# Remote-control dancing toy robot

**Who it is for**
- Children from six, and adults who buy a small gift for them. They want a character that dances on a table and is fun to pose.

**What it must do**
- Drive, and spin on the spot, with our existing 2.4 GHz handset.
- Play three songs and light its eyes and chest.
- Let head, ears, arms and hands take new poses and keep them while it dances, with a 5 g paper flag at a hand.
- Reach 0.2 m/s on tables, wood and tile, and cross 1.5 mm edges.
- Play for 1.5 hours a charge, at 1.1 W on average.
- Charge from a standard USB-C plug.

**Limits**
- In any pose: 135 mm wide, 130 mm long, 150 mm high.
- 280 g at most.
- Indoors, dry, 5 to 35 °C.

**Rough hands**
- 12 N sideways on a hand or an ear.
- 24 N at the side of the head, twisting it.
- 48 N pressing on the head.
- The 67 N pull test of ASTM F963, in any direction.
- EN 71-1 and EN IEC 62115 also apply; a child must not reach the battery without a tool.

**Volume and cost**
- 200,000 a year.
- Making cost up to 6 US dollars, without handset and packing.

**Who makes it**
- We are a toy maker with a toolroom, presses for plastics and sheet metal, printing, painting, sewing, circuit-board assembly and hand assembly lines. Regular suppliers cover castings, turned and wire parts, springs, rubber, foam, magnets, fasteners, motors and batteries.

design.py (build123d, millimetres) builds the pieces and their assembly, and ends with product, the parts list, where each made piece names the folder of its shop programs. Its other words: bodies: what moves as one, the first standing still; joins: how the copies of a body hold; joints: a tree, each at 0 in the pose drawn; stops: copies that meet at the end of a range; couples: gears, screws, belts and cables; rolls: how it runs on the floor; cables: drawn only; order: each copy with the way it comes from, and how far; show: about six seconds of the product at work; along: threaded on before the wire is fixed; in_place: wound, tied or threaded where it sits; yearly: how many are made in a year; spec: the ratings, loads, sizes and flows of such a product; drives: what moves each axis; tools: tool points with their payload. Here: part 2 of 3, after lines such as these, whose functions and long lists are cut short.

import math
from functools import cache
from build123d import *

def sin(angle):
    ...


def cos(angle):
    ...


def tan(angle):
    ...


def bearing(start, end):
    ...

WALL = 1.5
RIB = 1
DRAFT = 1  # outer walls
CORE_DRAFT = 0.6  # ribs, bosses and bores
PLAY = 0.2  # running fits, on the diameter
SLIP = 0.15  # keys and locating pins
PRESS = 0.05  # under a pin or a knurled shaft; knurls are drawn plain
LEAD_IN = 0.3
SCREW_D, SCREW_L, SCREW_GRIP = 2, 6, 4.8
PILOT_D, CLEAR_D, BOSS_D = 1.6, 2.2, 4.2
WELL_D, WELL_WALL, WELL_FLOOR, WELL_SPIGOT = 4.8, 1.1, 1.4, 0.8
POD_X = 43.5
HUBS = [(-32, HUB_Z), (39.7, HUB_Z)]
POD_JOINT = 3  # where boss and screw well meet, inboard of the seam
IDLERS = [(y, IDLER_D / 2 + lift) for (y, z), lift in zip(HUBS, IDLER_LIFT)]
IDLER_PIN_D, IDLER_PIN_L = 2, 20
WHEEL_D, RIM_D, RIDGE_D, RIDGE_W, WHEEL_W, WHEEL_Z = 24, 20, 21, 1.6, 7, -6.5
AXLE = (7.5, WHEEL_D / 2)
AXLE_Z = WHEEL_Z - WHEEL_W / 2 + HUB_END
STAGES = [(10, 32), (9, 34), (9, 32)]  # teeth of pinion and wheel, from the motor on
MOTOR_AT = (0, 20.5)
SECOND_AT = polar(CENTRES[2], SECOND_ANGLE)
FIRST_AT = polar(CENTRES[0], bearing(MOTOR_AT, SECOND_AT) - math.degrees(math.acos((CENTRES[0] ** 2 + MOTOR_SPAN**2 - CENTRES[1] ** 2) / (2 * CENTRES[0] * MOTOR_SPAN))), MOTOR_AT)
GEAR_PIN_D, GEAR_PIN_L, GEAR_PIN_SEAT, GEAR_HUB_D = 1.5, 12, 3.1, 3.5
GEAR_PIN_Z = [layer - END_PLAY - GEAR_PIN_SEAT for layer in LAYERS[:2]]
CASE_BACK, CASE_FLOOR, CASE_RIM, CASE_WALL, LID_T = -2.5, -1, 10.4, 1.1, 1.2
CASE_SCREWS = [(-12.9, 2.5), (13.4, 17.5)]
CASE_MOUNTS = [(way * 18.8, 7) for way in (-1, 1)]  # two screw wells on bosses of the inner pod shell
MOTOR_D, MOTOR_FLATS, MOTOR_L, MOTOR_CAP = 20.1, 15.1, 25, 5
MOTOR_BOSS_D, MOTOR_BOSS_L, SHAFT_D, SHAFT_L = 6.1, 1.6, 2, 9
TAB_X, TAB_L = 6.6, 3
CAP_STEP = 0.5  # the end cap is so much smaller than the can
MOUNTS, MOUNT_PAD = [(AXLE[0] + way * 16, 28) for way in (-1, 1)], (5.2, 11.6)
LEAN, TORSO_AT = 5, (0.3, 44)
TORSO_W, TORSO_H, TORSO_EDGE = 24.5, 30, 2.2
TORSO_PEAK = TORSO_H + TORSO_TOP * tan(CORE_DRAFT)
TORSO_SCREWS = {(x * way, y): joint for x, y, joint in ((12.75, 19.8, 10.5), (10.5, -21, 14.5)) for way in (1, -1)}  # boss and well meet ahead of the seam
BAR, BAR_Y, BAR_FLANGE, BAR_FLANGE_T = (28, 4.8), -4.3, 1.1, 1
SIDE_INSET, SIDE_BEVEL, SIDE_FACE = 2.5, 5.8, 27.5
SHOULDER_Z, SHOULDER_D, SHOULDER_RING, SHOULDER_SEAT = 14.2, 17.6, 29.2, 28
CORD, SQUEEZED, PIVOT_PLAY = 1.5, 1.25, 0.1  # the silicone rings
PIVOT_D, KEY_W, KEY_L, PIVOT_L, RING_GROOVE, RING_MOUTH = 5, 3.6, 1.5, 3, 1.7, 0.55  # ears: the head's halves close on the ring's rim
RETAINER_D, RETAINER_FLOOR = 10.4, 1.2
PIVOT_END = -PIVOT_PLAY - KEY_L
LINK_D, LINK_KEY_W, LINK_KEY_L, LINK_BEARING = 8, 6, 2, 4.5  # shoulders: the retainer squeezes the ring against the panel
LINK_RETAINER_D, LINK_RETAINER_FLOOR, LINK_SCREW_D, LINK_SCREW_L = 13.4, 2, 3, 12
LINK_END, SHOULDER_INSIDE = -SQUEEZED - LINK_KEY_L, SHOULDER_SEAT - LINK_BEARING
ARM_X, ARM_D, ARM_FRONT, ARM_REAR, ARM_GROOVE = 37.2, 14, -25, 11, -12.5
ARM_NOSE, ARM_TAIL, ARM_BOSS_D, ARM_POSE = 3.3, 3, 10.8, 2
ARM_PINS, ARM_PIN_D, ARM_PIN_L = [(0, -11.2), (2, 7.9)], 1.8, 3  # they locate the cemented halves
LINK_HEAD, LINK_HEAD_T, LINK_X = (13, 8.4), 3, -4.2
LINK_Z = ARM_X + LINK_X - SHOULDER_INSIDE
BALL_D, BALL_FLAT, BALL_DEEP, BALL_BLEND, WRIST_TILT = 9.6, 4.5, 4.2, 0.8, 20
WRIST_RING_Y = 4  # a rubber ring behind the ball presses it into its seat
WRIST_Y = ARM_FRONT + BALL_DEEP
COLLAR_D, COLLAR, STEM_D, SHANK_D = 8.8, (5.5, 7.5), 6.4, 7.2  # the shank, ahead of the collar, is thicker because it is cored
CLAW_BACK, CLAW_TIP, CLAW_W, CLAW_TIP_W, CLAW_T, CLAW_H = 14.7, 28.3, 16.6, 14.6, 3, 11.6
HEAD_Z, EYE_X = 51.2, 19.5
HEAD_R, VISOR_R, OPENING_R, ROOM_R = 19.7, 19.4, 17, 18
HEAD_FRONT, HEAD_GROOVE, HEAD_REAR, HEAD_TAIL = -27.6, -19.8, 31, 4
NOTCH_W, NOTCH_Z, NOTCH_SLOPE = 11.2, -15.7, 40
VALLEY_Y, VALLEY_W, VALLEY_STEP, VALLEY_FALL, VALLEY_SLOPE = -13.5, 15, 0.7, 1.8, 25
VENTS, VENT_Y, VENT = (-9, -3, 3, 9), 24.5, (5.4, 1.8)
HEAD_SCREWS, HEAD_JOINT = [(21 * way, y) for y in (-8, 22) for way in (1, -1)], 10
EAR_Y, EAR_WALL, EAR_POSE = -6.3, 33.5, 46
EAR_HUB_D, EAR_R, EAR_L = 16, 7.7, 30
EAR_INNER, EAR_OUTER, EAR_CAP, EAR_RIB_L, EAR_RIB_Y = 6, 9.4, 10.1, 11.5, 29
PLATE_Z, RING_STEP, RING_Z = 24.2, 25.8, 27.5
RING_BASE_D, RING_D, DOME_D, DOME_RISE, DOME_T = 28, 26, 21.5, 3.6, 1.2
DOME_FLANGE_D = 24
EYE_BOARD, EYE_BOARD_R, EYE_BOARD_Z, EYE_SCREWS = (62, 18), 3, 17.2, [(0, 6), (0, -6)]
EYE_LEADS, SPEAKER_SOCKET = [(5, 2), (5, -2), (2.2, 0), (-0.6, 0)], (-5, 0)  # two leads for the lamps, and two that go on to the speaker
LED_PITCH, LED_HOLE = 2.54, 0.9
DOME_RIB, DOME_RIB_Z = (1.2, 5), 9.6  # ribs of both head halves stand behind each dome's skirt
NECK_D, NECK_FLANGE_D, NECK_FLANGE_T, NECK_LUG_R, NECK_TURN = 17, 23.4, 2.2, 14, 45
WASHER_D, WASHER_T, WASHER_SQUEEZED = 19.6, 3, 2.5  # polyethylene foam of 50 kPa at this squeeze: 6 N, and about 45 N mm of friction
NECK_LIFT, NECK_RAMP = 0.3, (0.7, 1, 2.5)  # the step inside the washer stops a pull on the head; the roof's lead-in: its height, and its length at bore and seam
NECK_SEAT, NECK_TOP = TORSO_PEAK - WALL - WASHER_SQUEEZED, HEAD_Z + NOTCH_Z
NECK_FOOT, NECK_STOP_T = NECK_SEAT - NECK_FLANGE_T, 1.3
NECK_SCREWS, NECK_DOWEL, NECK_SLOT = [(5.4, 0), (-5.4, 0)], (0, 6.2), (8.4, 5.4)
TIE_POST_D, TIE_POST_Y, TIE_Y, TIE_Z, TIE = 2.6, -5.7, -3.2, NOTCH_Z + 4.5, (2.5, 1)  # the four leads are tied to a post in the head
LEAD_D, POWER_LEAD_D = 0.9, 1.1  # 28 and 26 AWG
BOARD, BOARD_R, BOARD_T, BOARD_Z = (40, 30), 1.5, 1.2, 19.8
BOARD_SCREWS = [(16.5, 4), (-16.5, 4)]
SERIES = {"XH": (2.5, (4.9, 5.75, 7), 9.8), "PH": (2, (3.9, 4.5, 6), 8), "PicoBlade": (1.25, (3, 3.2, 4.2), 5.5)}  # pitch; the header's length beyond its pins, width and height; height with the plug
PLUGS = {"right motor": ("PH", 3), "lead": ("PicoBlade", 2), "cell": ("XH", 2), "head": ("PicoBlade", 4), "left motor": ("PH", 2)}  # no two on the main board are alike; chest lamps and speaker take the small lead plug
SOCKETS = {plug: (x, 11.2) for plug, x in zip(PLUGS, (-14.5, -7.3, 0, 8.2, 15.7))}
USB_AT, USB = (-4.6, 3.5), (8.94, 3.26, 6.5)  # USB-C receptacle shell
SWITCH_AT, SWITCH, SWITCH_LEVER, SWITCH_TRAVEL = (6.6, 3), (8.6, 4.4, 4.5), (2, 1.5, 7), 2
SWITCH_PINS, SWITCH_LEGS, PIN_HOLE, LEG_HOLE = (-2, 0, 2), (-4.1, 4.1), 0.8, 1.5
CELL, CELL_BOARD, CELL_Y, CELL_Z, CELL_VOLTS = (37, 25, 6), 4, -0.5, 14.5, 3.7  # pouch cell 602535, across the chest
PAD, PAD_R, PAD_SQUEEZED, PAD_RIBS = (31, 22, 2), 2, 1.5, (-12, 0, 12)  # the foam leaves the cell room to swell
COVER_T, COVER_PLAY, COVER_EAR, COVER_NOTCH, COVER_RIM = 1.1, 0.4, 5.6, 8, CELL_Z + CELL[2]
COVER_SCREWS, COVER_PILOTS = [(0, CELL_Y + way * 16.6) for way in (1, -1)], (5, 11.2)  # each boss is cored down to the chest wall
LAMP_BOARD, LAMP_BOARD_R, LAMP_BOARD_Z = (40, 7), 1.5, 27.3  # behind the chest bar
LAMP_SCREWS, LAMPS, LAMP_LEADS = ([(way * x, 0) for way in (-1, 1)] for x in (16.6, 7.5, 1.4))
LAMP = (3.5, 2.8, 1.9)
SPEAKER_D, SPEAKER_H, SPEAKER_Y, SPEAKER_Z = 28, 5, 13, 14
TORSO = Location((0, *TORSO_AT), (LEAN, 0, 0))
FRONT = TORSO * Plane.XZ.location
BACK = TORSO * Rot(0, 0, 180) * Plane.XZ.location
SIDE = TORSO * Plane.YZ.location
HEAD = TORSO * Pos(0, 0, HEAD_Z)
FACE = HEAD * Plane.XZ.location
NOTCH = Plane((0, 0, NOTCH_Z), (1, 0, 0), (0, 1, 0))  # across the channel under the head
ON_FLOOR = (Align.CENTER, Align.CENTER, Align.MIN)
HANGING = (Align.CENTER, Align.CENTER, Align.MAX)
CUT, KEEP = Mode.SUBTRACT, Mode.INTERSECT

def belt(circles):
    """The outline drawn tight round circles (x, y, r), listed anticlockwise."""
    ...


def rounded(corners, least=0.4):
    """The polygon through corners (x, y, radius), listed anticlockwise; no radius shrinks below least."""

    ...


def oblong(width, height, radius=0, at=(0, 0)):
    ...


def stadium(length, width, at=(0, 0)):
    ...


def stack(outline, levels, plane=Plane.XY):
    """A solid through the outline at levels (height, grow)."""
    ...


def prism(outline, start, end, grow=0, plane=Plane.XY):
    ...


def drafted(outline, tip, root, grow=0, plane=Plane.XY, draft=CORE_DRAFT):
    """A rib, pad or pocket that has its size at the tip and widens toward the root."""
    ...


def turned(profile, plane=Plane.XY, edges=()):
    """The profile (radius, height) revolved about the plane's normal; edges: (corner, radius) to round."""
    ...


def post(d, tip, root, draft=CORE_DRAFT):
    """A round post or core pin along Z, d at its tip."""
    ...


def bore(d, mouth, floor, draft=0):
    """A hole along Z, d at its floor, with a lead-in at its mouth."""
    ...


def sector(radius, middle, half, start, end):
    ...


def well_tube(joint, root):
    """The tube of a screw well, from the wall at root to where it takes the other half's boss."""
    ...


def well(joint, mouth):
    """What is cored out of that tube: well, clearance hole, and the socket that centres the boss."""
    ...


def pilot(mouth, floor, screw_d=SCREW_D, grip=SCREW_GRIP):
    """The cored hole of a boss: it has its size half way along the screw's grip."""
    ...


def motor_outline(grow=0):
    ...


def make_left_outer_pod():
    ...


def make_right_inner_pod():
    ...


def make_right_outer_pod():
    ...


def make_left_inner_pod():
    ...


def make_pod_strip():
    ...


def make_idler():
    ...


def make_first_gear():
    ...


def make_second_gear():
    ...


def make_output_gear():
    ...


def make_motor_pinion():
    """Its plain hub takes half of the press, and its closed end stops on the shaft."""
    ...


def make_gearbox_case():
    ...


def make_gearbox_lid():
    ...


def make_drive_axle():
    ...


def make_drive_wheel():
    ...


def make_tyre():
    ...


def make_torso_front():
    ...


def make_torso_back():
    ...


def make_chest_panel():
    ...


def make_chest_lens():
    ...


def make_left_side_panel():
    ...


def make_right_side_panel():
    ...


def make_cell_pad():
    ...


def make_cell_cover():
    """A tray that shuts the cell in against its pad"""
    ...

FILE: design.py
# Arms and the friction pivots
def pivot_peg(d, key_w, end, key_end, root):
    """A round peg with two flats at its end for the retainer."""
    flank = lambda z: (d / 2 + z * tan(CORE_DRAFT), z)
    with BuildPart() as peg:
        add(turned([(0, end), (d / 2 - LEAD_IN, end), flank(end + LEAD_IN), flank(root), (0, root)]))
        with Locations(*[(way * (key_w / 2 + 1), 0, key_end) for way in (1, -1)]):
            Box(2, 2 * d, d, align=HANGING, mode=CUT)
    return peg.part


def key_pocket(d, key_w, floor, screw_d):
    """The retainer's room for the peg's end and the screw."""
    with BuildPart() as pocket:
        with BuildSketch(Plane.XY.offset(floor)):
            Circle((d + SLIP) / 2)
            Rectangle(key_w + SLIP, 2 * d, mode=KEEP)
        extrude(amount=d)
        Cylinder((screw_d + PLAY) / 2, 4 * d)
    return pocket.part


def make_retainer():
    with BuildPart() as retainer:
        add(post(RETAINER_D - 3, PIVOT_END - RETAINER_FLOOR, PIVOT_END, 10))
        add(post(RETAINER_D, PIVOT_END, -PIVOT_PLAY, 0))
        add(key_pocket(PIVOT_D, KEY_W, PIVOT_END, SCREW_D), mode=CUT)
    return retainer.part


def make_shoulder_retainer():
    """Its rim houses the ring, and stops against the panel when the arm is pulled or prised."""
    r, groove, back = LINK_RETAINER_D / 2, LINK_D / 2 + CORD + 0.25, LINK_END - LINK_RETAINER_FLOOR
    with BuildPart() as retainer:
        add(turned([(0, back), (r - 1.5, back), (r - 0.05, LINK_END), (r, -PIVOT_PLAY), (groove, -PIVOT_PLAY), (groove - 0.05, -SQUEEZED), (0, -SQUEEZED)]))
        add(key_pocket(LINK_D, LINK_KEY_W, LINK_END, LINK_SCREW_D), mode=CUT)
    return retainer.part


def make_shoulder_link():
    with BuildPart() as link:
        add(pivot_peg(LINK_D, LINK_KEY_W, LINK_END, -SQUEEZED, LINK_Z))
        add(prism(oblong(*LINK_HEAD, 0.6), LINK_Z, LINK_Z + LINK_HEAD_T))
        add(pilot(LINK_END, LINK_Z + LINK_HEAD_T / 2, LINK_SCREW_D, LINK_SCREW_L - LINK_RETAINER_FLOOR), mode=CUT)
    return link.part


@cache
def forearm_body(inset):
    r, front, rear = ARM_D / 2 - inset, ARM_FRONT + inset, ARM_REAR - inset
    groove = [] if inset else [(r, ARM_GROOVE - 0.3), (r - 0.3, ARM_GROOVE), (r, ARM_GROOVE + 0.3)]
    cone = 0.4  # the ends are slightly domed for draft
    return turned([(0, front), (1, front), (r, front + cone), *groove, (r, rear - cone), (1, rear), (0, rear)], Plane.ZX, [((r, front), ARM_NOSE - inset), ((r, rear), ARM_TAIL - inset)])


def forearm_openings():
    """The wrist's mouth and the bore for the shoulder link."""
    mouth = lambda ahead: (ahead * tan(WRIST_TILT) + STEM_D / 2 / cos(WRIST_TILT) + 0.03, WRIST_Y - ahead)
    with BuildPart() as openings:
        add(turned([(0, WRIST_Y), mouth(0), mouth(BALL_DEEP + 1), (0, ARM_FRONT - 1)], Plane.ZX))
        add(turned([(0, LINK_X), ((LINK_D + PLAY) / 2, LINK_X), ((LINK_D + PLAY) / 2, -ARM_D), (0, -ARM_D)], Plane.YZ))
    return openings.part


@cache
def forearm_half():
    seat = SHOULDER_SEAT - ARM_X
    with BuildPart() as room:
        add(forearm_body(WALL))
        add(drafted(oblong(2 * ARM_D, 2 * WRIST_RING_Y + CORD + 2.4, at=(0, WRIST_Y)), -1, ARM_D), mode=CUT)
        with Locations(*ARM_PINS):
            add(post(BOSS_D - 0.3, -1, ARM_D), mode=CUT)
        add(drafted(oblong(2 * LINK_HEAD_T + 2.8, LINK_HEAD[0] + 2.6, at=(LINK_X, 0)), -1, ARM_D), mode=CUT)
    with BuildPart() as half:
        add(forearm_body(0))
        add(turned([(0, seat), (ARM_BOSS_D / 2, seat), (ARM_BOSS_D / 2 + 0.1, LINK_X + 0.7), (0, LINK_X + 0.7)], Plane.YZ))
        split(bisect_by=Plane.XY)
        add(room.part, mode=CUT)
        add(forearm_openings(), mode=CUT)
        with Locations((0, WRIST_Y)):  # seats of the ball and its ring
            Sphere((BALL_D + SLIP) / 2, rotation=(0, 0, -90), mode=CUT)
        with Locations((0, WRIST_Y + WRIST_RING_Y)):
            Cylinder(PIVOT_D / 2 + CORD, CORD, rotation=(90, 0, 0), mode=CUT)
        add(drafted(oblong(LINK_HEAD_T, LINK_HEAD[0], at=(LINK_X + LINK_HEAD_T / 2, 0)), (LINK_HEAD[1] + SLIP) / 2, -1, SLIP / 3), mode=CUT)  # for the link's head
    return half.part


def make_forearm_pin_half():
    r = ARM_PIN_D / 2
    with BuildPart() as half:
        add(forearm_half())
        with Locations(*ARM_PINS):
            add(turned([(0, 0), (r, 0), (r, LEAD_IN - ARM_PIN_L), (r - LEAD_IN, -ARM_PIN_L), (0, -ARM_PIN_L)]))
    return half.part


def make_forearm_socket_half():
    with BuildPart() as half:
        add(forearm_half())
        with Locations(*ARM_PINS):
            add(bore(ARM_PIN_D + SLIP, 0, ARM_PIN_L + 1.5), mode=CUT)
        mirror(about=Plane.XY, mode=Mode.REPLACE)
    return half.part


def make_claw():
    """The origin is the ball's centre."""
    knuckle, half = CLAW_BACK + 3, CLAW_H / 2
    jaw = [(CLAW_TIP_W / 2 - CLAW_T, -CLAW_TIP, 0.9), (CLAW_TIP_W / 2, -CLAW_TIP, 0.9), (CLAW_W / 2, -knuckle, 5), (CLAW_W / 2 - 3, -CLAW_BACK, 3)]
    throat = (CLAW_W / 2 - CLAW_T, -CLAW_BACK - CLAW_T, 1.5)
    plan = rounded([*jaw, *[(-x, y, r) for x, y, r in [*jaw[::-1], throat]], throat])
    side = rounded([(-CLAW_TIP - 0.2, 0.5 - half, 2.6), (0, -half - 0.9, 0), (0, half + 0.9, 0), (-CLAW_TIP - 0.2, half - 0.5, 2.6)])
    with BuildPart() as claw:
        add(stack(plan, [(-half, -0.6), (0.6 - half, -0.1), (0, 0), (half - 0.6, -0.1), (half, -0.6)]))
        add(prism(side, -CLAW_W, CLAW_W, plane=Plane.YZ), mode=KEEP)
        neck, collar, shank = STEM_D / 2, COLLAR_D / 2, SHANK_D / 2
        stem = [(neck, 0), (neck, COLLAR[0] - 0.1), (collar, COLLAR[0]), (collar, COLLAR[1]), (shank, COLLAR[1] + 0.1), (shank, CLAW_BACK + 1)]
        add(turned([(0, 0), *stem, (0, CLAW_BACK + 1)], Plane.XZ, [(corner, 0.4) for corner in (stem[1], stem[3], stem[4])]))
        Sphere(BALL_D / 2, rotation=(0, 0, -90))
        throat = -math.sqrt((BALL_D / 2) ** 2 - neck**2)
        fillet([edge for edge in claw.edges() if all(abs((edge @ at).Y - throat) < 0.01 for at in (0, 0.5, 1))], BALL_BLEND)
        split(bisect_by=Plane.ZX.offset(BALL_FLAT), keep=Keep.BOTTOM)  # a flat for the gate
        add(post(3.8, 2.2, -BALL_D, 2), mode=CUT)  # ball and stem are cored from below
        add(drafted(belt([(0, -COLLAR[1] - 0.2, 0.9), (0, 0.8 - CLAW_BACK, 1.3)]), 1.4, -CLAW_H, draft=2), mode=CUT)
    return claw.part


# Head
lobes = belt([(-EYE_X, 0, HEAD_R), (EYE_X, 0, HEAD_R)])


def channel(width, slope):
    """The section of a channel with a flat floor on y = 0 and flanks that rise at the slope."""
    return rounded([(width, 0, 2.5), (width + 8 / tan(slope), 8, 0), (-width - 8 / tan(slope), 8, 0), (-width, 0, 2.5)])


def nose_notch(grow):
    return prism(channel(NOTCH_W, NOTCH_SLOPE), -2 * HEAD_REAR, 2 * HEAD_REAR, grow, NOTCH)


def end_plane(y, way, side):
    """A plane across the head at y that faces along way, and leans back from the seam for draft."""
    return Plane(origin=(0, y, 0), z_dir=(0, way * cos(CORE_DRAFT), side * sin(CORE_DRAFT)))


@cache
def head_body(inset, side):
    """The head with the draft of its top (side 1) or bottom (-1); inset, it is the room behind the rim."""
    visor, far = VISOR_R - HEAD_R, -HEAD_REAR - 2
    skin = [(2 - HEAD_FRONT, visor), (0.4 - HEAD_GROOVE, visor), (-HEAD_GROOVE, visor - 0.3), (-HEAD_GROOVE - 0.6, 0), (far, 0)]
    room = [(height, (ROOM_R - HEAD_R) * inset / WALL) for height in (2 - HEAD_FRONT, far)]
    with BuildPart() as body:
        add(stack(lobes, room if inset else skin, Plane.XZ))
        split(bisect_by=end_plane(-PLATE_Z - 0.2 if inset else HEAD_FRONT, -1, side), keep=Keep.BOTTOM)
        split(bisect_by=end_plane(HEAD_REAR - inset, 1, side), keep=Keep.BOTTOM)
        fillet(body.faces().sort_by(Axis.Y)[-1].edges(), HEAD_TAIL - inset)
        if not inset:
            fillet(body.faces().sort_by(Axis.Y)[0].edges(), 0.9)
        if side > 0:
            with BuildPart(mode=CUT):  # the valley begins with a short ramp
                floor = Plane((0, VALLEY_Y, HEAD_R - VALLEY_STEP), (1, 0, 0), (0, -cos(VALLEY_FALL), sin(VALLEY_FALL)))
                add(prism(channel(VALLEY_W, VALLEY_SLOPE), 10, -2 * HEAD_REAR, inset, floor))
                split(bisect_by=Plane((0, VALLEY_Y, HEAD_R - VALLEY_STEP), z_dir=(0, sin(VALLEY_SLOPE), cos(VALLEY_SLOPE))).offset(-inset))
        else:
            add(nose_notch(inset), mode=CUT)
            if not inset:  # the visor's groove runs on through the notch
                add(stack(channel(NOTCH_W, NOTCH_SLOPE), [(HEAD_GROOVE - 0.5, -0.1), (HEAD_GROOVE + 0.05, 0.3), (HEAD_GROOVE + 0.55, -0.1)], NOTCH), mode=CUT)
    return body.part


@cache
def head_openings():
    """The face opening, and the sockets and bores of the ears."""
    floor, lean, r = EAR_WALL + PIVOT_L, -HEAD_R * tan(CORE_DRAFT), PIVOT_D / 2 + SQUEEZED
    groove = belt([(EAR_Y + r + RING_MOUTH, 0, 0.05), (EAR_Y, 0, r), (EAR_Y - r - RING_MOUTH, 0, 0.05), (EAR_Y, 0, r)])  # it opens toward the seam, to lead the ring in
    with BuildPart() as sockets:
        with Locations((0, EAR_Y)):
            Cylinder(EAR_HUB_D / 2 + PLAY, 2 * (floor + 6), rotation=(0, 90, 0))
        add(stack(oblong(2 * floor, 4 * HEAD_R), [(-HEAD_R, lean), (0, 0), (HEAD_R, lean)]), mode=CUT)
    with BuildPart() as openings:
        add(prism(lobes, PLATE_Z - 0.5, 2 - HEAD_FRONT, OPENING_R - HEAD_R, Plane.XZ))
        add(nose_notch(VISOR_R - OPENING_R), mode=CUT)
        add(sockets.part)
        for way in (1, -1):
            with Locations((way * (EAR_WALL + PIVOT_L / 2), EAR_Y)):
                Cylinder((PIVOT_D + PLAY) / 2, PIVOT_L + 1, rotation=(0, 90, 0))
            add(prism(groove, way * (EAR_WALL - 1), way * (EAR_WALL + RING_GROOVE), plane=Plane.YZ))
    return openings.part


def head_room(side):
    with BuildPart() as room:
        add(head_body(WALL, side))
        for way in (1, -1):  # the walls that carry the ears
            add(drafted(oblong(10, EAR_HUB_D + 3, 1, (way * (EAR_WALL + 5), EAR_Y)), -side, side * HEAD_R), mode=CUT)
        for x in (-EYE_X, 0, EYE_X):  # ribs behind the face plate
            tip = side * (OPENING_R - 1.5 if x or side > 0 else -NOTCH_Z - 3.8)
            add(prism(oblong(RIB, 4, at=(x, WALL - PLATE_Z + 2.05)), tip, side * HEAD_R), mode=CUT)
        length = DOME_RIB[1] + (side < 0)  # the lower ones run into the screw wells
        for x in (-EYE_X, EYE_X):  # a push on a dome goes through these, and not through the eye board
            rib = oblong(DOME_RIB[0], length, at=(x, length / 2 - EYE_BOARD_Z + 0.1))
            add(stack(rib, [(side * DOME_RIB_Z, -LEAD_IN), (side * (DOME_RIB_Z + LEAD_IN), 0), (side * HEAD_R, 0.1)]), mode=CUT)
    return room.part


def make_head_top():
    with BuildPart() as ring:  # the speaker's seat, open toward the slots
        with Locations((0, SPEAKER_Y)):
            add(post(SPEAKER_D - 0.4, SPEAKER_Z, HEAD_R, DRAFT))
            add(post(SPEAKER_D - 3, HEAD_R, SPEAKER_Z - 1, DRAFT), mode=CUT)
            for angle in (-90, 20, 160):
                with Locations(Rot(0, 0, angle)):
                    add(drafted(oblong(2.4, RIB + 0.3, at=(SPEAKER_D / 2 + 0.4, 0)), SPEAKER_Z - 2, HEAD_R))
            add(post(SPEAKER_D + 0.3, SPEAKER_Z, SPEAKER_Z - 3, 5), mode=CUT)
        add(drafted(oblong(2 * VENTS[-1] + 3, 10, at=(0, VENT_Y)), HEAD_R + 1, SPEAKER_Z - 1, draft=DRAFT), mode=CUT)
    with BuildPart() as room:
        add(head_room(1))
        add(ring.part, mode=CUT)
        with Locations(*HEAD_SCREWS):
            add(post(BOSS_D, HEAD_JOINT, HEAD_R), mode=CUT)
    with BuildPart() as shell:
        add(head_body(0, 1))
        split(bisect_by=Plane.XY)
        add(room.part, mode=CUT)
        add(head_openings(), mode=CUT)
        with Locations(*HEAD_SCREWS):
            add(pilot(HEAD_JOINT, ROOM_R - 0.5), mode=CUT)
        for x in VENTS:
            with Locations(Pos(x, VENT_Y) * Rot(0, 0, 90)):
                add(prism(stadium(*VENT), SPEAKER_Z + 1, HEAD_R), mode=CUT)
    return shell.part


def make_head_bottom():
    foot = TORSO_PEAK - HEAD_Z
    with BuildPart() as shell:
        add(head_body(0, -1))
        split(bisect_by=Plane.XY, keep=Keep.BOTTOM)
        add(head_room(-1), mode=CUT)
        add(head_openings(), mode=CUT)
        with Locations(*HEAD_SCREWS):
            add(well_tube(HEAD_JOINT, -ROOM_R - 0.4))
            add(well(HEAD_JOINT, -HEAD_R - 1), mode=CUT)
        rim = NECK_D / 2 + 2
        add(turned([(0, foot), (rim - 0.5, foot), (rim, foot + 0.5), (rim + 0.1, NOTCH_Z + 0.5), (0, NOTCH_Z + 0.5)]))  # the neck's socket
        add(turned([(0, NOTCH_Z), (NECK_D / 2 + 0.03, NOTCH_Z), (NECK_D / 2 + 0.1, foot + LEAD_IN), (NECK_D / 2 + 0.1 + LEAD_IN, foot), (0, foot)]), mode=CUT)
        with BuildSketch(Plane.XY.offset(NOTCH_Z)):
            SlotOverall(*NECK_SLOT, rotation=90)
            with Locations(*NECK_SCREWS):
                Circle(CLEAR_D / 2)
            with Locations(NECK_DOWEL):
                Circle((PILOT_D + PLAY) / 2)
        extrude(amount=2 * WALL, mode=CUT)
        with Locations((0, TIE_POST_Y)):
            add(post(TIE_POST_D - 0.1, TIE_Z + TIE[0], NOTCH_Z + WALL))
    return shell.part


def make_neck():
    r, foot, step, step_r = NECK_D / 2, NECK_FOOT, TORSO_PEAK - WALL - NECK_LIFT, (WASHER_D - PLAY) / 2
    with BuildPart() as room:
        add(post(NECK_D - 2 * WALL - 0.2, NECK_TOP - WALL, foot))
        with Locations(*NECK_SCREWS):
            add(post(BOSS_D, NECK_TOP - SCREW_L - 0.5, NECK_TOP), mode=CUT)
    with BuildPart() as neck:
        add(turned([(0, foot), (NECK_FLANGE_D / 2, foot), (NECK_FLANGE_D / 2, NECK_SEAT), (step_r + 0.03, NECK_SEAT), (step_r, step), (r + 0.02, step), (r - 0.06, NECK_TOP - LEAD_IN), (r - 0.06 - LEAD_IN, NECK_TOP), (0, NECK_TOP)]))
        add(sector(NECK_LUG_R, 90, 90 - NECK_TURN, foot, NECK_SEAT))
        add(room.part, mode=CUT)
        with BuildSketch(Plane.XY.offset(NECK_TOP)):
            SlotOverall(*NECK_SLOT, rotation=90)
        extrude(amount=-WALL, mode=CUT)
        with Locations(*NECK_SCREWS):
            add(pilot(NECK_TOP, NECK_TOP - SCREW_L + 0.6), mode=CUT)
        with Locations(NECK_DOWEL):
            add(post(PILOT_D - 0.2, NECK_TOP + WALL, NECK_TOP, 4))
    return neck.part


def make_neck_washer():
    with BuildPart() as washer:
        with BuildSketch():
            Circle(NECK_FLANGE_D / 2)
            Circle(WASHER_D / 2, mode=CUT)
        extrude(amount=WASHER_T)
    return washer.part


def make_face_plate():
    back = PLATE_Z - WALL
    ring = [(0, PLATE_Z), (RING_BASE_D / 2, PLATE_Z), (RING_BASE_D / 2 - 0.1, RING_STEP), (RING_D / 2 + 0.1, RING_STEP), (RING_D / 2, RING_Z), (0, RING_Z)]
    seat = [(0, back), (DOME_FLANGE_D / 2 + 0.4, back), (DOME_FLANGE_D / 2 + 0.1, RING_STEP), (DOME_D / 2 + 0.1, RING_STEP), (DOME_D / 2 + 0.1, RING_Z), (0, RING_Z)]
    with BuildPart() as plate:
        add(prism(lobes, back, PLATE_Z, ROOM_R - HEAD_R - 0.1))
        add(prism(channel(NOTCH_W, NOTCH_SLOPE), -2 * PLATE_Z, 0, WALL + 0.1, Plane((0, NOTCH_Z, 0), (1, 0, 0), (0, 0, -1))), mode=CUT)
        with Locations((EYE_X, 0), (-EYE_X, 0)):
            add(turned(ring, edges=[((RING_D / 2, RING_Z), 0.3), ((RING_BASE_D / 2, RING_STEP), 0.3)]))
            add(turned(seat), mode=CUT)
        with Locations(*EYE_SCREWS):
            add(post(BOSS_D, EYE_BOARD_Z, back))
            add(pilot(EYE_BOARD_Z, back + 0.2), mode=CUT)
    return plate.part


def make_eye_dome():
    r, flange, top = DOME_D / 2, DOME_FLANGE_D / 2, RING_Z + DOME_RISE
    sphere = (r * r + DOME_RISE**2) / (2 * DOME_RISE)

    def cap(inset, foot):
        with BuildPart() as solid:
            add(post(DOME_D - 2 * inset - 0.1, top, foot))
            with Locations((0, 0, top - sphere)):
                Sphere(sphere - inset, rotation=(90, 0, 0), mode=KEEP)
        return solid.part

    with BuildPart() as dome:
        add(cap(0, RING_STEP))
        add(post(DOME_FLANGE_D - 0.2, RING_STEP, EYE_BOARD_Z))  # the skirt reaches back to the eye board
        add(cap(DOME_T, RING_STEP - DOME_T), mode=CUT)
        add(post(DOME_FLANGE_D - 0.2 - 2 * DOME_T, RING_STEP - DOME_T, EYE_BOARD_Z), mode=CUT)
    return dome.part

def make_ear():
    paddle, hub, foot = belt([(0, 0, EAR_R), (0, EAR_L, EAR_R)]), EAR_HUB_D / 2, PIVOT_L
    with BuildPart() as ear:  # only the hub is hollow; the paddle is solid, to bear a sideways pull
        add(stack(paddle, [(EAR_INNER, 0), (EAR_OUTER - 0.8, -0.05), (EAR_OUTER, -0.9)]))
        add(turned([(0, foot), (hub - 0.1, foot), (hub, EAR_INNER), (hub - 0.05, EAR_CAP - 1.3), (hub - 1.6, EAR_CAP), (0, EAR_CAP)], edges=[((hub - 1.6, EAR_CAP), 2)]))
        add(stack(stadium(EAR_RIB_L, 0.9, (0, EAR_RIB_Y)), [(EAR_OUTER, 0), (EAR_OUTER + 0.4, -0.25)]))
        add(post(EAR_HUB_D - 3.2, EAR_CAP - WALL, foot, DRAFT), mode=CUT)
        add(pivot_peg(PIVOT_D, KEY_W, PIVOT_END, -PIVOT_PLAY, EAR_CAP - 1))
        add(pilot(PIVOT_END, EAR_CAP - WALL), mode=CUT)
    return ear.part


# Boards
def make_main_board():
    """The chips and lead sockets are on top; switch and charging socket are on the underside, toward the back wall."""
    with BuildPart() as board:
        with BuildSketch():
            RectangleRounded(*BOARD, BOARD_R)
            with Locations(*BOARD_SCREWS):
                Circle(CLEAR_D / 2, mode=CUT)
            for places, d in ((SWITCH_PINS, PIN_HOLE), (SWITCH_LEGS, LEG_HOLE)):
                with Locations(*[(x - SWITCH_AT[0], SWITCH_AT[1]) for x in places]):
                    Circle(d / 2, mode=CUT)
        extrude(amount=BOARD_T)  # the pin holes of the sockets and the vias are in the layout only
    return board.part


def make_eye_board():
    with BuildPart() as board:
        with BuildSketch():
            RectangleRounded(*EYE_BOARD, EYE_BOARD_R)
            with Locations(*EYE_SCREWS):
                Circle(CLEAR_D / 2, mode=CUT)
            with Locations((EYE_X, 0), (-EYE_X, 0)):
                with GridLocations(LED_PITCH, 0, 2, 1):
                    Circle(LED_HOLE / 2, mode=CUT)
        extrude(amount=BOARD_T)
    return board.part


def make_lamp_board():
    with BuildPart() as board:
        with BuildSketch():
            RectangleRounded(*LAMP_BOARD, LAMP_BOARD_R)
            with Locations(*LAMP_SCREWS):
                Circle(CLEAR_D / 2, mode=CUT)
        extrude(amount=BOARD_T)
    return board.part


# Bought parts
def tapping_screw(d, length):
    r, head, height = d / 2, 0.95 * d, 0.83 * d
    with BuildPart() as screw:
        add(turned([(0, -length), (d / 10, -length), (r, 0.8 * d - length), (r, 0), (head, 0), (head, head / 2), (0.65 * d, height), (0, height)]))
        with Locations(Pos(0, 0, height), Pos(0, 0, height) * Rot(0, 0, 90)):
            Box(d, d / 4, d, mode=CUT)
    return screw.part


def make_screw():
    return tapping_screw(SCREW_D, SCREW_L)


def make_shoulder_screw():
    return tapping_screw(LINK_SCREW_D, LINK_SCREW_L)


def dowel_pin(d, length):
    with BuildPart() as pin:
        Cylinder(d / 2, length, align=ON_FLOOR)
        chamfer(pin.edges().filter_by(GeomType.CIRCLE), d / 10)
    return pin.part


def make_gear_pin():
    return dowel_pin(GEAR_PIN_D, GEAR_PIN_L)


def make_idler_pin():
    return dowel_pin(IDLER_PIN_D, IDLER_PIN_L)


def o_ring(d):
    with BuildPart() as ring:
        Torus((d + CORD) / 2, CORD / 2)
    return ring.part


def make_pivot_ring():
    return o_ring(PIVOT_D)


def make_wrist_ring():
    return o_ring(PIVOT_D)


def make_shoulder_ring():
    return o_ring(LINK_D)


def make_motor():
    with BuildPart() as motor:
        add(prism(motor_outline, MOTOR_CAP - MOTOR_L, 0))
        fillet(motor.faces().sort_by(Axis.Z)[-1].edges(), 0.9)
        add(prism(motor_outline, -MOTOR_L, MOTOR_CAP - MOTOR_L, -CAP_STEP))  # plastic end cap
        Cylinder(MOTOR_BOSS_D / 2, MOTOR_BOSS_L, align=ON_FLOOR)
        Cylinder(SHAFT_D / 2 + 0.02, 2 * MOTOR_BOSS_L + 2, mode=CUT)
        with Locations((0, 0, -MOTOR_L)):
            Cylinder(MOTOR_BOSS_D / 2, TAB_L / 2, align=HANGING)  # rear bearing
            with Locations((TAB_X, 0), (-TAB_X, 0)):
                Box(0.4, 2, TAB_L, align=HANGING)  # terminals
    return motor.part


def make_motor_shaft():
    """The part of the armature that stands out of the can."""
    with BuildPart() as shaft:
        with Locations((0, 0, SHAFT_L)):
            Cylinder(SHAFT_D / 2, SHAFT_L + MOTOR_BOSS_L + 0.9, align=HANGING)
        chamfer(shaft.edges().group_by(Axis.Z)[-1], 0.2)
    return shaft.part


def make_motor_capacitor():
    """An axial ceramic capacitor that bridges the motor's terminals."""
    with BuildPart() as capacitor:
        Cylinder(1.2, 4, rotation=(0, 90, 0))
        fillet(capacitor.edges().filter_by(GeomType.CIRCLE), 0.8)
        Cylinder(0.25, 2 * TAB_X + 1, rotation=(0, 90, 0))
    return capacitor.part


def make_cell():
    with BuildPart() as cell:
        with Locations((CELL_BOARD / 2, 0)):
            Box(CELL[0] - CELL_BOARD, CELL[1], CELL[2], align=ON_FLOOR)
        fillet(cell.edges().filter_by(Axis.X), 1.8)
        with Locations(((CELL_BOARD - CELL[0]) / 2, 0, CELL[2] / 2)):
            Box(CELL_BOARD, CELL[1] - 1.5, CELL[2] - 1.2)  # protection board under tape
    return cell.part


def make_speaker():
    r = SPEAKER_D / 2
    with BuildPart() as speaker:
        add(turned([(0, -0.9), (4.8, -1.8), (r - 2.8, -0.4), (r - 2, -0.4), (r - 2, 0), (r, 0), (r, -1.1), (r - 2.3, -1.1), (r - 2.6, -3.1), (6.75, -3.1), (6.75, -SPEAKER_H), (0, -SPEAKER_H)]))
        with Locations((0, -9, -3.1)):
            Box(5, 3.6, 0.6, align=HANGING)  # terminal board
    return speaker.part


def make_eye_lamp():
    with BuildPart() as lamp:
        add(turned([(0, 0), (2.9, 0), (2.9, 1), (2.5, 1), (2.5, 8.6), (0, 8.6)], edges=[((2.5, 8.6), 2.4)]))
        with GridLocations(LED_PITCH, 0, 2, 1):
            Box(0.5, 0.5, BOARD_T + 1, align=HANGING)
    return lamp.part


def make_chest_lamp():
    with BuildPart() as lamp:
        Box(*LAMP, align=ON_FLOOR)
        add(post(1.8, LAMP[2] - 0.2, LAMP[2], 45), mode=CUT)  # phosphor window
    return lamp.part


def plug_sizes(kind):
    """Length, width and height of the header, and the height of the plug in it."""
    series, poles = PLUGS[kind]
    pitch, (ends, width, height), top = SERIES[series]
    return (poles - 1) * pitch + ends, width, height, top


def pin_x(kind, pin):
    """Where a pin stands from the header's middle; the first is 1."""
    series, poles = PLUGS[kind]
    return SERIES[series][0] * (pin - (poles + 1) / 2)


def header(kind):
    length, width, height, top = plug_sizes(kind)
    with BuildPart() as socket:
        Box(length, width, height, align=ON_FLOOR)
        with Locations((0, 0, 1.5)):
            Box(length - 1, width - 1, height, align=ON_FLOOR, mode=CUT)
            with Locations((0, width / 2)):
                Box(1.1, 2, height, align=ON_FLOOR, mode=CUT)  # keyway
    return socket.part


def housing(kind):
    length, width, height, top = plug_sizes(kind)
    with BuildPart() as plug:
        with Locations((0, 0, 1.5)):
            Box(length - 1 + PRESS, width - 1 + PRESS, top - 1.5, align=ON_FLOOR)
            with Locations((0, width / 2 - 0.5)):
                Box(1, 1, top - 1.5, align=ON_FLOOR)  # key
        with Locations((0, 0, top)):
            Box(length, width - 1, 1, align=HANGING)
    return plug.part


def make_lead_socket():
    return header("lead")


def make_lead_plug():
    return housing("lead")


def make_cell_socket():
    return header("cell")


def make_cell_plug():
    return housing("cell")


def make_head_socket():
    return header("head")


def make_head_plug():
    return housing("head")


def make_left_motor_socket():
    return header("left motor")


def make_left_motor_plug():
    return housing("left motor")


def make_right_motor_socket():
    return header("right motor")


def make_right_motor_plug():
    return housing("right motor")


def make_cable_tie():
    loop, (width, thickness) = belt([(0, TIE_POST_Y, TIE_POST_D / 2), (0, TIE_Y, TIE_POST_D / 2)]), TIE
    with BuildPart() as tie:
        add(prism(loop, -width / 2, width / 2, thickness))
        with Locations((0, TIE_POST_Y - TIE_POST_D / 2 - 2.2)):
            Box(4.2, 3.4, 4.2)  # head
        add(prism(loop, -width, width), mode=CUT)
    return tie.part


def make_charging_socket():
    with BuildPart() as socket:
        add(prism(stadium(*USB[:2]), 0, USB[2]))
        add(prism(stadium(8.34, 2.56), 0.8, USB[2]), mode=CUT)  # USB-C mouth
        Box(6.7, 0.7, USB[2] - 1, align=ON_FLOOR)
    return socket.part


def make_switch():
    length, width, height = SWITCH
    with BuildPart() as body:
        with Locations((0, 0, height / 2)):
            Box(length - 0.4, width - 0.4, height)  # base
            with Locations((0, 0, 0.4)):
                Box(length, width, height - 0.8)  # steel frame folded round it
            with Locations((0, 0, height / 2)):
                Box(SWITCH_LEVER[0] + SWITCH_TRAVEL + 0.2, SWITCH_LEVER[1] + 0.2, 2, mode=CUT)
        with Locations(*[(x, 0, -1.2) for x in SWITCH_PINS]):
            Box(0.6, 0.4, 4)
        with Locations(*[(x, 0, -1) for x in SWITCH_LEGS]):
            Box(0.3, 1.1, 4)
    return body.part


def make_switch_lever():
    with BuildPart() as lever:
        with Locations((-SWITCH_TRAVEL / 2, 0, SWITCH[2] - 0.95)):
            Box(SWITCH_LEVER[0], SWITCH_LEVER[1], SWITCH_LEVER[2] + 0.95, align=ON_FLOOR)
    return lever.part


# Where the pieces stand; way is 1 on the robot's left and -1 on its right
HANDS = {"left": 1, "right": -1}
OVER = Rot(180, 0, 0)
MAIN_BOARD = BACK * Pos(0, 0, BOARD_Z) * Rot(0, 180, 0)
EYES = FACE * Pos(0, 0, EYE_BOARD_Z - BOARD_T)
CELL_PLACE = FRONT * Pos(0, CELL_Y, CELL_Z)
LAMP_PLACE = FRONT * Pos(0, BAR_Y, LAMP_BOARD_Z - BOARD_T)
SOCKET_PLACES = {kind: MAIN_BOARD * Pos(*at, BOARD_T) for kind, at in SOCKETS.items()}
LEAD_PLACES = [SOCKET_PLACES["lead"], EYES * Pos(*SPEAKER_SOCKET) * OVER]  # of the chest lamps and the speaker
SPEAKER_PLACE = HEAD * Pos(0, SPEAKER_Y, SPEAKER_Z)
SHOULDER = TORSO * Pos(0, 0, SHOULDER_Z) * Rot(ARM_POSE - LEAN, 0, 0)


def outward(way, x, y=0, z=0):
    """A frame at x from the middle, with Y up and Z pointing out of that side."""
    return Pos(way * x, y, z) * Rot(0, 0, 90 - 90 * way) * Plane.YZ.location


def pod(way):
    return Pos(way * POD_X, 0, 0) * Plane.YZ.location


def drive(way):
    return outward(way, POD_X, *AXLE)


def motor_place(way):
    return drive(way) * Pos(*MOTOR_AT, CASE_BACK)


def ear_pivot(way):
    return HEAD * Pos(0, EAR_Y, 0) * Rot(-EAR_POSE, 0, 0) * outward(way, EAR_WALL)


def shoulder_pivot(way):
    return SHOULDER * outward(way, SHOULDER_INSIDE)


def forearm(way):
    return SHOULDER * Pos(way * ARM_X, 0, 0) * Rot(0, 90 - 90 * way, 0)


def wrist(way):
    return SHOULDER * Pos(way * ARM_X, WRIST_Y, 0)


def meshed():
    """The places of the pinion and the three gears, each turned so that its teeth fall into the gaps of the one before."""
    axes, angles = [MOTOR_AT, FIRST_AT, SECOND_AT, (0, 0)], [0]
    for (pinion, wheel), start, end in zip(STAGES, axes, axes[1:]):
        line = bearing(start, end)
        angles.append(line + 180 + 180 / wheel - (angles[-1] - line) * pinion / wheel)
    return [Pos(*at) * Rot(0, 0, angle) for at, angle in zip(axes, angles)]


PINION_PLACE, FIRST_PLACE, SECOND_PLACE, OUTPUT_PLACE = meshed()
WAYS = list(HANDS.values())

if __name__ == "__main__":
    screw, socket, plug, chest_lamp = make_screw(), make_lead_socket(), make_lead_plug(), make_chest_lamp()
    idler, idler_pin, gear_pin = make_idler(), make_idler_pin(), make_gear_pin()

    def both(piece, place, within=Location()):
        return [place(way) * within * piece for way in WAYS]

    assembly = Compound(children=[
        FRONT * make_torso_front(),  # Torso front-1
        BACK * make_torso_back(),  # Torso back-1
        FRONT * make_chest_panel(),  # Chest panel-1
        FRONT * make_chest_lens(),  # Chest lens-1
        SIDE * make_left_side_panel(),  # Left side panel-1
        SIDE * make_right_side_panel(),  # Right side panel-1
        *[BACK * Pos(*at, WELL_FLOOR - joint) * screw for at, joint in TORSO_SCREWS.items()],  # Torso screw
        LAMP_PLACE * make_lamp_board(),  # Lamp board-1
        *[LAMP_PLACE * Pos(*at, BOARD_T) * chest_lamp for at in LAMPS],  # Chest lamp
        *[LAMP_PLACE * Pos(*at) * OVER * screw for at in LAMP_SCREWS],  # Lamp screw
        CELL_PLACE * Pos(CELL_BOARD / 2, 0, CELL[2]) * make_cell_pad(),  # Cell pad-1
        CELL_PLACE * make_cell(),  # Cell-1
        FRONT * make_cell_cover(),  # Cell cover-1
        *[FRONT * Pos(*at, COVER_RIM - WALL) * OVER * screw for at in COVER_SCREWS],  # Cover screw
        MAIN_BOARD * make_main_board(),  # Main board-1
        *[MAIN_BOARD * Pos(*at, BOARD_T) * screw for at in BOARD_SCREWS],  # Board screw
        *[place * socket for place in LEAD_PLACES],  # Lead socket
        *[place * plug for place in LEAD_PLACES],  # Lead plug
        SOCKET_PLACES["cell"] * make_cell_socket(),  # Cell socket-1
        SOCKET_PLACES["cell"] * make_cell_plug(),  # Cell plug-1
        SOCKET_PLACES["head"] * make_head_socket(),  # Head socket-1
        SOCKET_PLACES["head"] * make_head_plug(),  # Head plug-1
        SOCKET_PLACES["left motor"] * make_left_motor_socket(),  # Left motor socket-1
        SOCKET_PLACES["left motor"] * make_left_motor_plug(),  # Left motor plug-1
        SOCKET_PLACES["right motor"] * make_right_motor_socket(),  # Right motor socket-1
        SOCKET_PLACES["right motor"] * make_right_motor_plug(),  # Right motor plug-1
        BACK * Pos(*USB_AT, BOARD_Z) * make_charging_socket(),  # Charging socket-1
        BACK * Pos(*SWITCH_AT, BOARD_Z) * make_switch(),  # Switch-1
        BACK * Pos(*SWITCH_AT, BOARD_Z) * make_switch_lever(),  # Switch lever-1
        pod(1) * make_left_outer_pod(),  # Left outer pod-1
        pod(1) * make_left_inner_pod(),  # Left inner pod-1
        pod(-1) * make_right_outer_pod(),  # Right outer pod-1
        pod(-1) * make_right_inner_pod(),  # Right inner pod-1
        *both(make_pod_strip(), pod),  # Pod strip
        *[outward(way, POD_X - POD_JOINT - WELL_FLOOR, *at) * OVER * screw for way in WAYS for at in HUBS],  # Pod screw
        *[outward(way, SIDE_FACE - WALL, *at) * OVER * screw for way in WAYS for at in MOUNTS],  # Mount screw
        *[pod(way) * Pos(*at) * idler for way in WAYS for at in IDLERS],  # Idler
        *[pod(way) * Pos(*at, -IDLER_PIN_L / 2) * idler_pin for way in WAYS for at in IDLERS],  # Idler pin
        *both(make_gearbox_case(), drive),  # Gearbox case
        *both(make_gearbox_lid(), drive),  # Gearbox lid
        *[drive(way) * Pos(*at, CASE_RIM + LID_T) * screw for way in WAYS for at in CASE_SCREWS],  # Gearbox screw
        *[drive(way) * Pos(*at, WELL_FLOOR - POD_JOINT) * screw for way in WAYS for at in CASE_MOUNTS],  # Drive screw
        *both(make_motor(), motor_place),  # Motor
        *both(make_motor_shaft(), motor_place),  # Motor shaft
        *both(make_motor_capacitor(), motor_place, Pos(0, 0, -MOTOR_L - TAB_L - 0.25)),  # Motor capacitor
        *both(make_motor_pinion(), drive, PINION_PLACE),  # Motor pinion
        *both(make_first_gear(), drive, FIRST_PLACE),  # First gear
        *both(make_second_gear(), drive, SECOND_PLACE),  # Second gear
        *both(make_output_gear(), drive, OUTPUT_PLACE),  # Output gear
        *[drive(way) * Pos(*at, z) * gear_pin for way in WAYS for at, z in zip((FIRST_AT, SECOND_AT), GEAR_PIN_Z)],  # Gear pin
        *both(make_drive_axle(), drive, Pos(0, 0, AXLE_Z)),  # Drive axle
        *both(make_drive_wheel(), drive, Pos(0, 0, WHEEL_Z)),  # Drive wheel
        *both(make_tyre(), drive, Pos(0, 0, WHEEL_Z)),  # Tyre
        *both(make_forearm_pin_half(), forearm),  # Forearm pin half
        *both(make_forearm_socket_half(), forearm),  # Forearm socket half
        *both(make_shoulder_link(), shoulder_pivot),  # Shoulder link
        *both(make_shoulder_ring(), shoulder_pivot, Pos(0, 0, -SQUEEZED / 2)),  # Shoulder ring
        *both(make_shoulder_retainer(), shoulder_pivot),  # Shoulder retainer
        *both(make_shoulder_screw(), shoulder_pivot, Pos(0, 0, LINK_END - LINK_RETAINER_FLOOR) * OVER),  # Shoulder screw
        *both(make_claw(), wrist),  # Claw
        *both(make_wrist_ring(), wrist, Pos(0, WRIST_RING_Y, 0) * Rot(90, 0, 0)),  # Wrist ring
        TORSO * make_neck(),  # Neck-1
        TORSO * Pos(0, 0, NECK_SEAT) * make_neck_washer(),  # Neck washer-1
        *[HEAD * Pos(*at, NOTCH_Z + WALL) * screw for at in NECK_SCREWS],  # Neck screw
        HEAD * make_head_bottom(),  # Head bottom-1
        HEAD * Pos(0, 0, TIE_Z) * make_cable_tie(),  # Cable tie-1
        HEAD * make_head_top(),  # Head top-1
        *[HEAD * Pos(*at, HEAD_JOINT - WELL_FLOOR) * OVER * screw for at in HEAD_SCREWS],  # Head screw
        FACE * make_face_plate(),  # Face plate-1
        *both(make_eye_dome(), lambda way: FACE * Pos(way * EYE_X, 0)),  # Eye dome
        EYES * make_eye_board(),  # Eye board-1
        *both(make_eye_lamp(), lambda way: EYES * Pos(way * EYE_X, 0, BOARD_T)),  # Eye lamp
        *[EYES * Pos(*at) * OVER * screw for at in EYE_SCREWS],  # Eye screw
        SPEAKER_PLACE * make_speaker(),  # Speaker-1
        *both(make_ear(), ear_pivot),  # Ear
        *both(make_pivot_ring(), ear_pivot, Pos(0, 0, RING_GROOVE / 2)),  # Pivot ring
        *both(make_retainer(), ear_pivot),  # Retainer
        *both(screw, ear_pivot, Pos(0, 0, PIVOT_END - RETAINER_FLOOR) * OVER),  # Pivot screw
    ])


def point(frame, *at):
    return [round(v, 3) for v in (frame * Pos(*at)).position]


def heading(frame, *along):
    return [round(v, 4) for v in ((frame * Pos(*along)).position - frame.position).normalized()]


def copies(piece, *numbers):
    return [f"{piece}-{n}" for n in numbers]


def put(names, along=None, travel=30):
    return {"put": [names] if isinstance(names, str) else names, **({"from": along, "travel": travel} if along else {})}


def wire(d, colour, *route):
    """A lead through (body, frame, point, direction)."""
    return {"d": d, "finish": f"{colour} plastic", "through": [[body, point(frame, *at), heading(frame, *along)] for body, frame, at, along in route]}


def from_plug(kind, pin, *loop):
    """From the plug through a loop of (point, direction) in the torso, long enough to take the back off and unplug it."""
    return [("torso", SOCKET_PLACES[kind], (pin_x(kind, pin), 0, plug_sizes(kind)[3]), (0, 0, 1)), *[("torso", TORSO, *station) for station in loop]]


def motor_lead(hand, way, pole):
    kind = f"{hand} motor"
    loop = [((way * 12 + pole, 0, 8), (0, -1, -1)), ((way * 11 + pole, -10, -2), (0, 0, -1)), ((way * 7 + pole, -5, -11), (0, 1, 0))]
    return [*from_plug(kind, 1 if pole < 0 else PLUGS[kind][1], *loop), *[("torso", motor_place(way), (pole * TAB_X, 0.6, -MOTOR_L - TAB_L - gap), (0, 0, 1)) for gap in (1, 0)]]


def cell_lead(pin, pole):
    loop = [((pole, 3, 3), (0, 0, -1)), ((pole, -2, -12), (0, -1, 0)), ((pole - 3, -7, -3), (0, 0, 1)), ((-10, -6, 5 + pole), (-1, 0, 0))]
    return [*from_plug("cell", pin, *loop), *[("torso", CELL_PLACE, ((CELL_BOARD - CELL[0]) / 2, -2 * pole, z), (0, 0, 1)) for z in (-2, 0.6)]]


def lamp_lead(pin, pole):
    """Under the cell's cover, beside its lower screw, and up between cell and lamp board."""
    loop = [((pole - 5, 6, 3), (0, 0, -1)), ((5 * pole, -4, -16.5), (0, -1, 0))]
    behind = [((5 * pole, -16.5, CELL_Z + 4), (0, 0, 1)), ((4 * pole, -11, COVER_RIM + PAD[2] + 0.8), (0, 1, 0))]
    return [*from_plug("lead", pin, *loop), *[("torso", FRONT, *station) for station in behind], ("torso", LAMP_PLACE, (*LAMP_LEADS[pin - 1], 0), (0, 0, 1))]


def neck_lead(pin, pole, row):
    """Up through the neck's slot and the tie to the eye board; pole and row are 1 or -1, the place in the bundle."""
    x, y = pole * LEAD_D / 2, row * LEAD_D / 2
    loop = [((7 + pole, 6 + row, 3), (0, 0, -1)), ((5 + pole, 0, row - 7), (0, -1, 0)), ((4 + pole, -6 - row, 2), (0, 0, 1)), ((pole, row - 4, 17), (0, 0, 1))]
    tie = [("head", HEAD, (x, y + TIE_Y, TIE_Z + way * TIE[0] / 2), (0, 0, 1)) for way in (-1, 1)]
    return [*from_plug("head", pin, *loop), ("head", TORSO, (x, y - 1, NECK_SEAT), (0, 0, 1)), *tie, ("head", EYES, (*EYE_LEADS[pin - 1], 0), (0, 0, 1))]


def speaker_lead(pin, pole):
    """About 80 mm, so that it is plugged in while the head top is held open."""
    loop = [((pole - 9, 7, -6), (0, 1, 0)), ((0, 22 - pole, -6), (1, 0, 0)), ((9 - pole, 12, 0), (0, -1, 0))]
    return [("head", LEAD_PLACES[1], (pin_x("lead", pin), 0, plug_sizes("lead")[3]), (0, 0, 1)), *[("head", HEAD, *station) for station in loop], ("head", SPEAKER_PLACE, (-1.4 * pole, -9, -3.7), (0, 0, 1))]


UP, REARWARD, FORWARD, X = heading(TORSO, 0, 0, 1), heading(TORSO, 0, 1, 0), heading(TORSO, 0, -1, 0), [1, 0, 0]
DOWN = [-v for v in UP]
POLES = {-1: "red", 1: "black"}
PAIR = [(1, -1), (2, 1)]  # the pin of each pole
WHITE, GREY = "white plastic", "#85858b plastic"
MADE = {
    ("ABS", WHITE): ["Torso front", "Torso back", "Head top", "Head bottom", "Left outer pod", "Left inner pod", "Right outer pod", "Right inner pod", "Forearm pin half", "Forearm socket half"],
    ("ABS", GREY): ["Chest panel", "Left side panel", "Right side panel", "Pod strip", "Gearbox case", "Gearbox lid", "Cell cover"],
    ("ABS", "#26242c plastic"): ["Face plate"],
    ("PC", "#1c1a24 plastic"): ["Eye dome", "Chest lens"],
    ("acetal (POM)", WHITE): ["Neck", "Shoulder link", "Shoulder retainer", "Retainer", "Idler", "Motor pinion", "First gear", "Second gear", "Output gear", "Drive wheel"],
    ("acetal (POM)", GREY): ["Ear", "Claw"],
    ("TPE", "black rubber"): ["Tyre"],
    ("foam", "black foam"): ["Cell pad", "Neck washer"],
    ("cold-heading steel C10C", "nickel"): ["Drive axle"],
    ("FR4", "green"): ["Main board", "Eye board", "Lamp board"],
}
MOTOR = "small brushed DC motor 130, 3.7 V, 11000 rpm, knurled shaft"
MOTOR_RPM, MOTOR_TORQUE, MOTOR_STALL, GEAR_EFFICIENCY = 11000, 0.0006, 0.0031, 0.7
MOTOR_OHMS, FEED_OHMS = 3.4, 0.7  # of the winding; of H-bridge and fuse
STALL = MOTOR_STALL * MOTOR_OHMS / (MOTOR_OHMS + FEED_OHMS)
HAND = 12  # newtons
SLIDE_SWITCH = "slide switch SPDT, 8.6 x 4.4, 2 mm travel, lever 7"
CONNECTORS = {  # header, plug and the grams of each
    "Lead": ("Molex PicoBlade header 53047-0210, 2 poles, 1 A", "Molex PicoBlade plug 51021-0200, 2 poles, 1 A", 0.05),
    "Head": ("Molex PicoBlade header 53047-0410, 4 poles, 1 A", "Molex PicoBlade plug 51021-0400, 4 poles, 1 A", 0.1),
    "Cell": ("JST XH header B2B-XH-A, 2 poles, 3 A", "JST XH plug XHP-2, 2 poles, 3 A", 0.25),
    "Left motor": ("JST PH header B2B-PH-K, 2 poles, 2 A", "JST PH plug PHR-2, 2 poles, 2 A", 0.15),
    "Right motor": ("JST PH header B3B-PH-K, 3 poles, 2 A", "JST PH plug PHR-3, 3 poles, 2 A", 0.2),
}
BOARD_SOCKETS, BOARD_PLUGS = ([f"{kind} {part}-1" for kind in CONNECTORS] for part in ("socket", "plug"))

bodies = {
    "torso": ["Torso front-1"],
    "head": ["Head bottom-1", "Head top-1", "Neck-1", "Neck washer-1", "Face plate-1", "Eye board-1", "Speaker-1", "Lead socket-2", "Lead plug-2", "Cable tie-1", *copies("Head screw", 1, 2, 3, 4), *[name for piece in ("Neck screw", "Eye dome", "Eye lamp", "Eye screw") for name in copies(piece, 1, 2)]],
    "switch lever": ["Switch lever-1"],
}
joints = [
    {"name": "neck", "type": "hinge", "on": "torso", "moves": "head", "at": point(TORSO, 0, 0, TORSO_H), "axis": UP, "range": [-NECK_TURN, NECK_TURN], "holds_by": ["Neck washer-1", "Torso front-1"]},
    {"name": "power", "type": "slide", "on": "torso", "moves": "switch lever", "at": point(BACK, *SWITCH_AT, BOARD_Z + SWITCH[2]), "axis": heading(BACK, 1, 0, 0), "range": [0, SWITCH_TRAVEL], "holds_by": ["Switch lever-1", "Switch-1"]},
]
stops = [{"joint": "neck", "at": way * NECK_TURN, "between": ["Neck-1", "Torso front-1"]} for way in WAYS]
joins = [
    ["Chest panel-1", "Torso front-1", "glue"], ["Cell-1", "Cell pad-1", "glue"], ["Speaker-1", "Head top-1", "glue"], ["Cable tie-1", "Head bottom-1", "tie"],
    *[[name, "Main board-1", "solder"] for name in ["Switch-1", "Charging socket-1", *BOARD_SOCKETS]],
    *[[*pair, "press"] for pair in [*zip(BOARD_PLUGS, BOARD_SOCKETS), ("Lead plug-2", "Lead socket-2")]],  # a plug holds by its friction lock and pulls out by hand
    *[[name, "Eye board-1", "solder"] for name in [*copies("Eye lamp", 1, 2), "Lead socket-2"]],
    *[[name, "Lamp board-1", "solder"] for name in copies("Chest lamp", 1, 2)],
]
couples, drives, wheels, groups = [], [], [], []
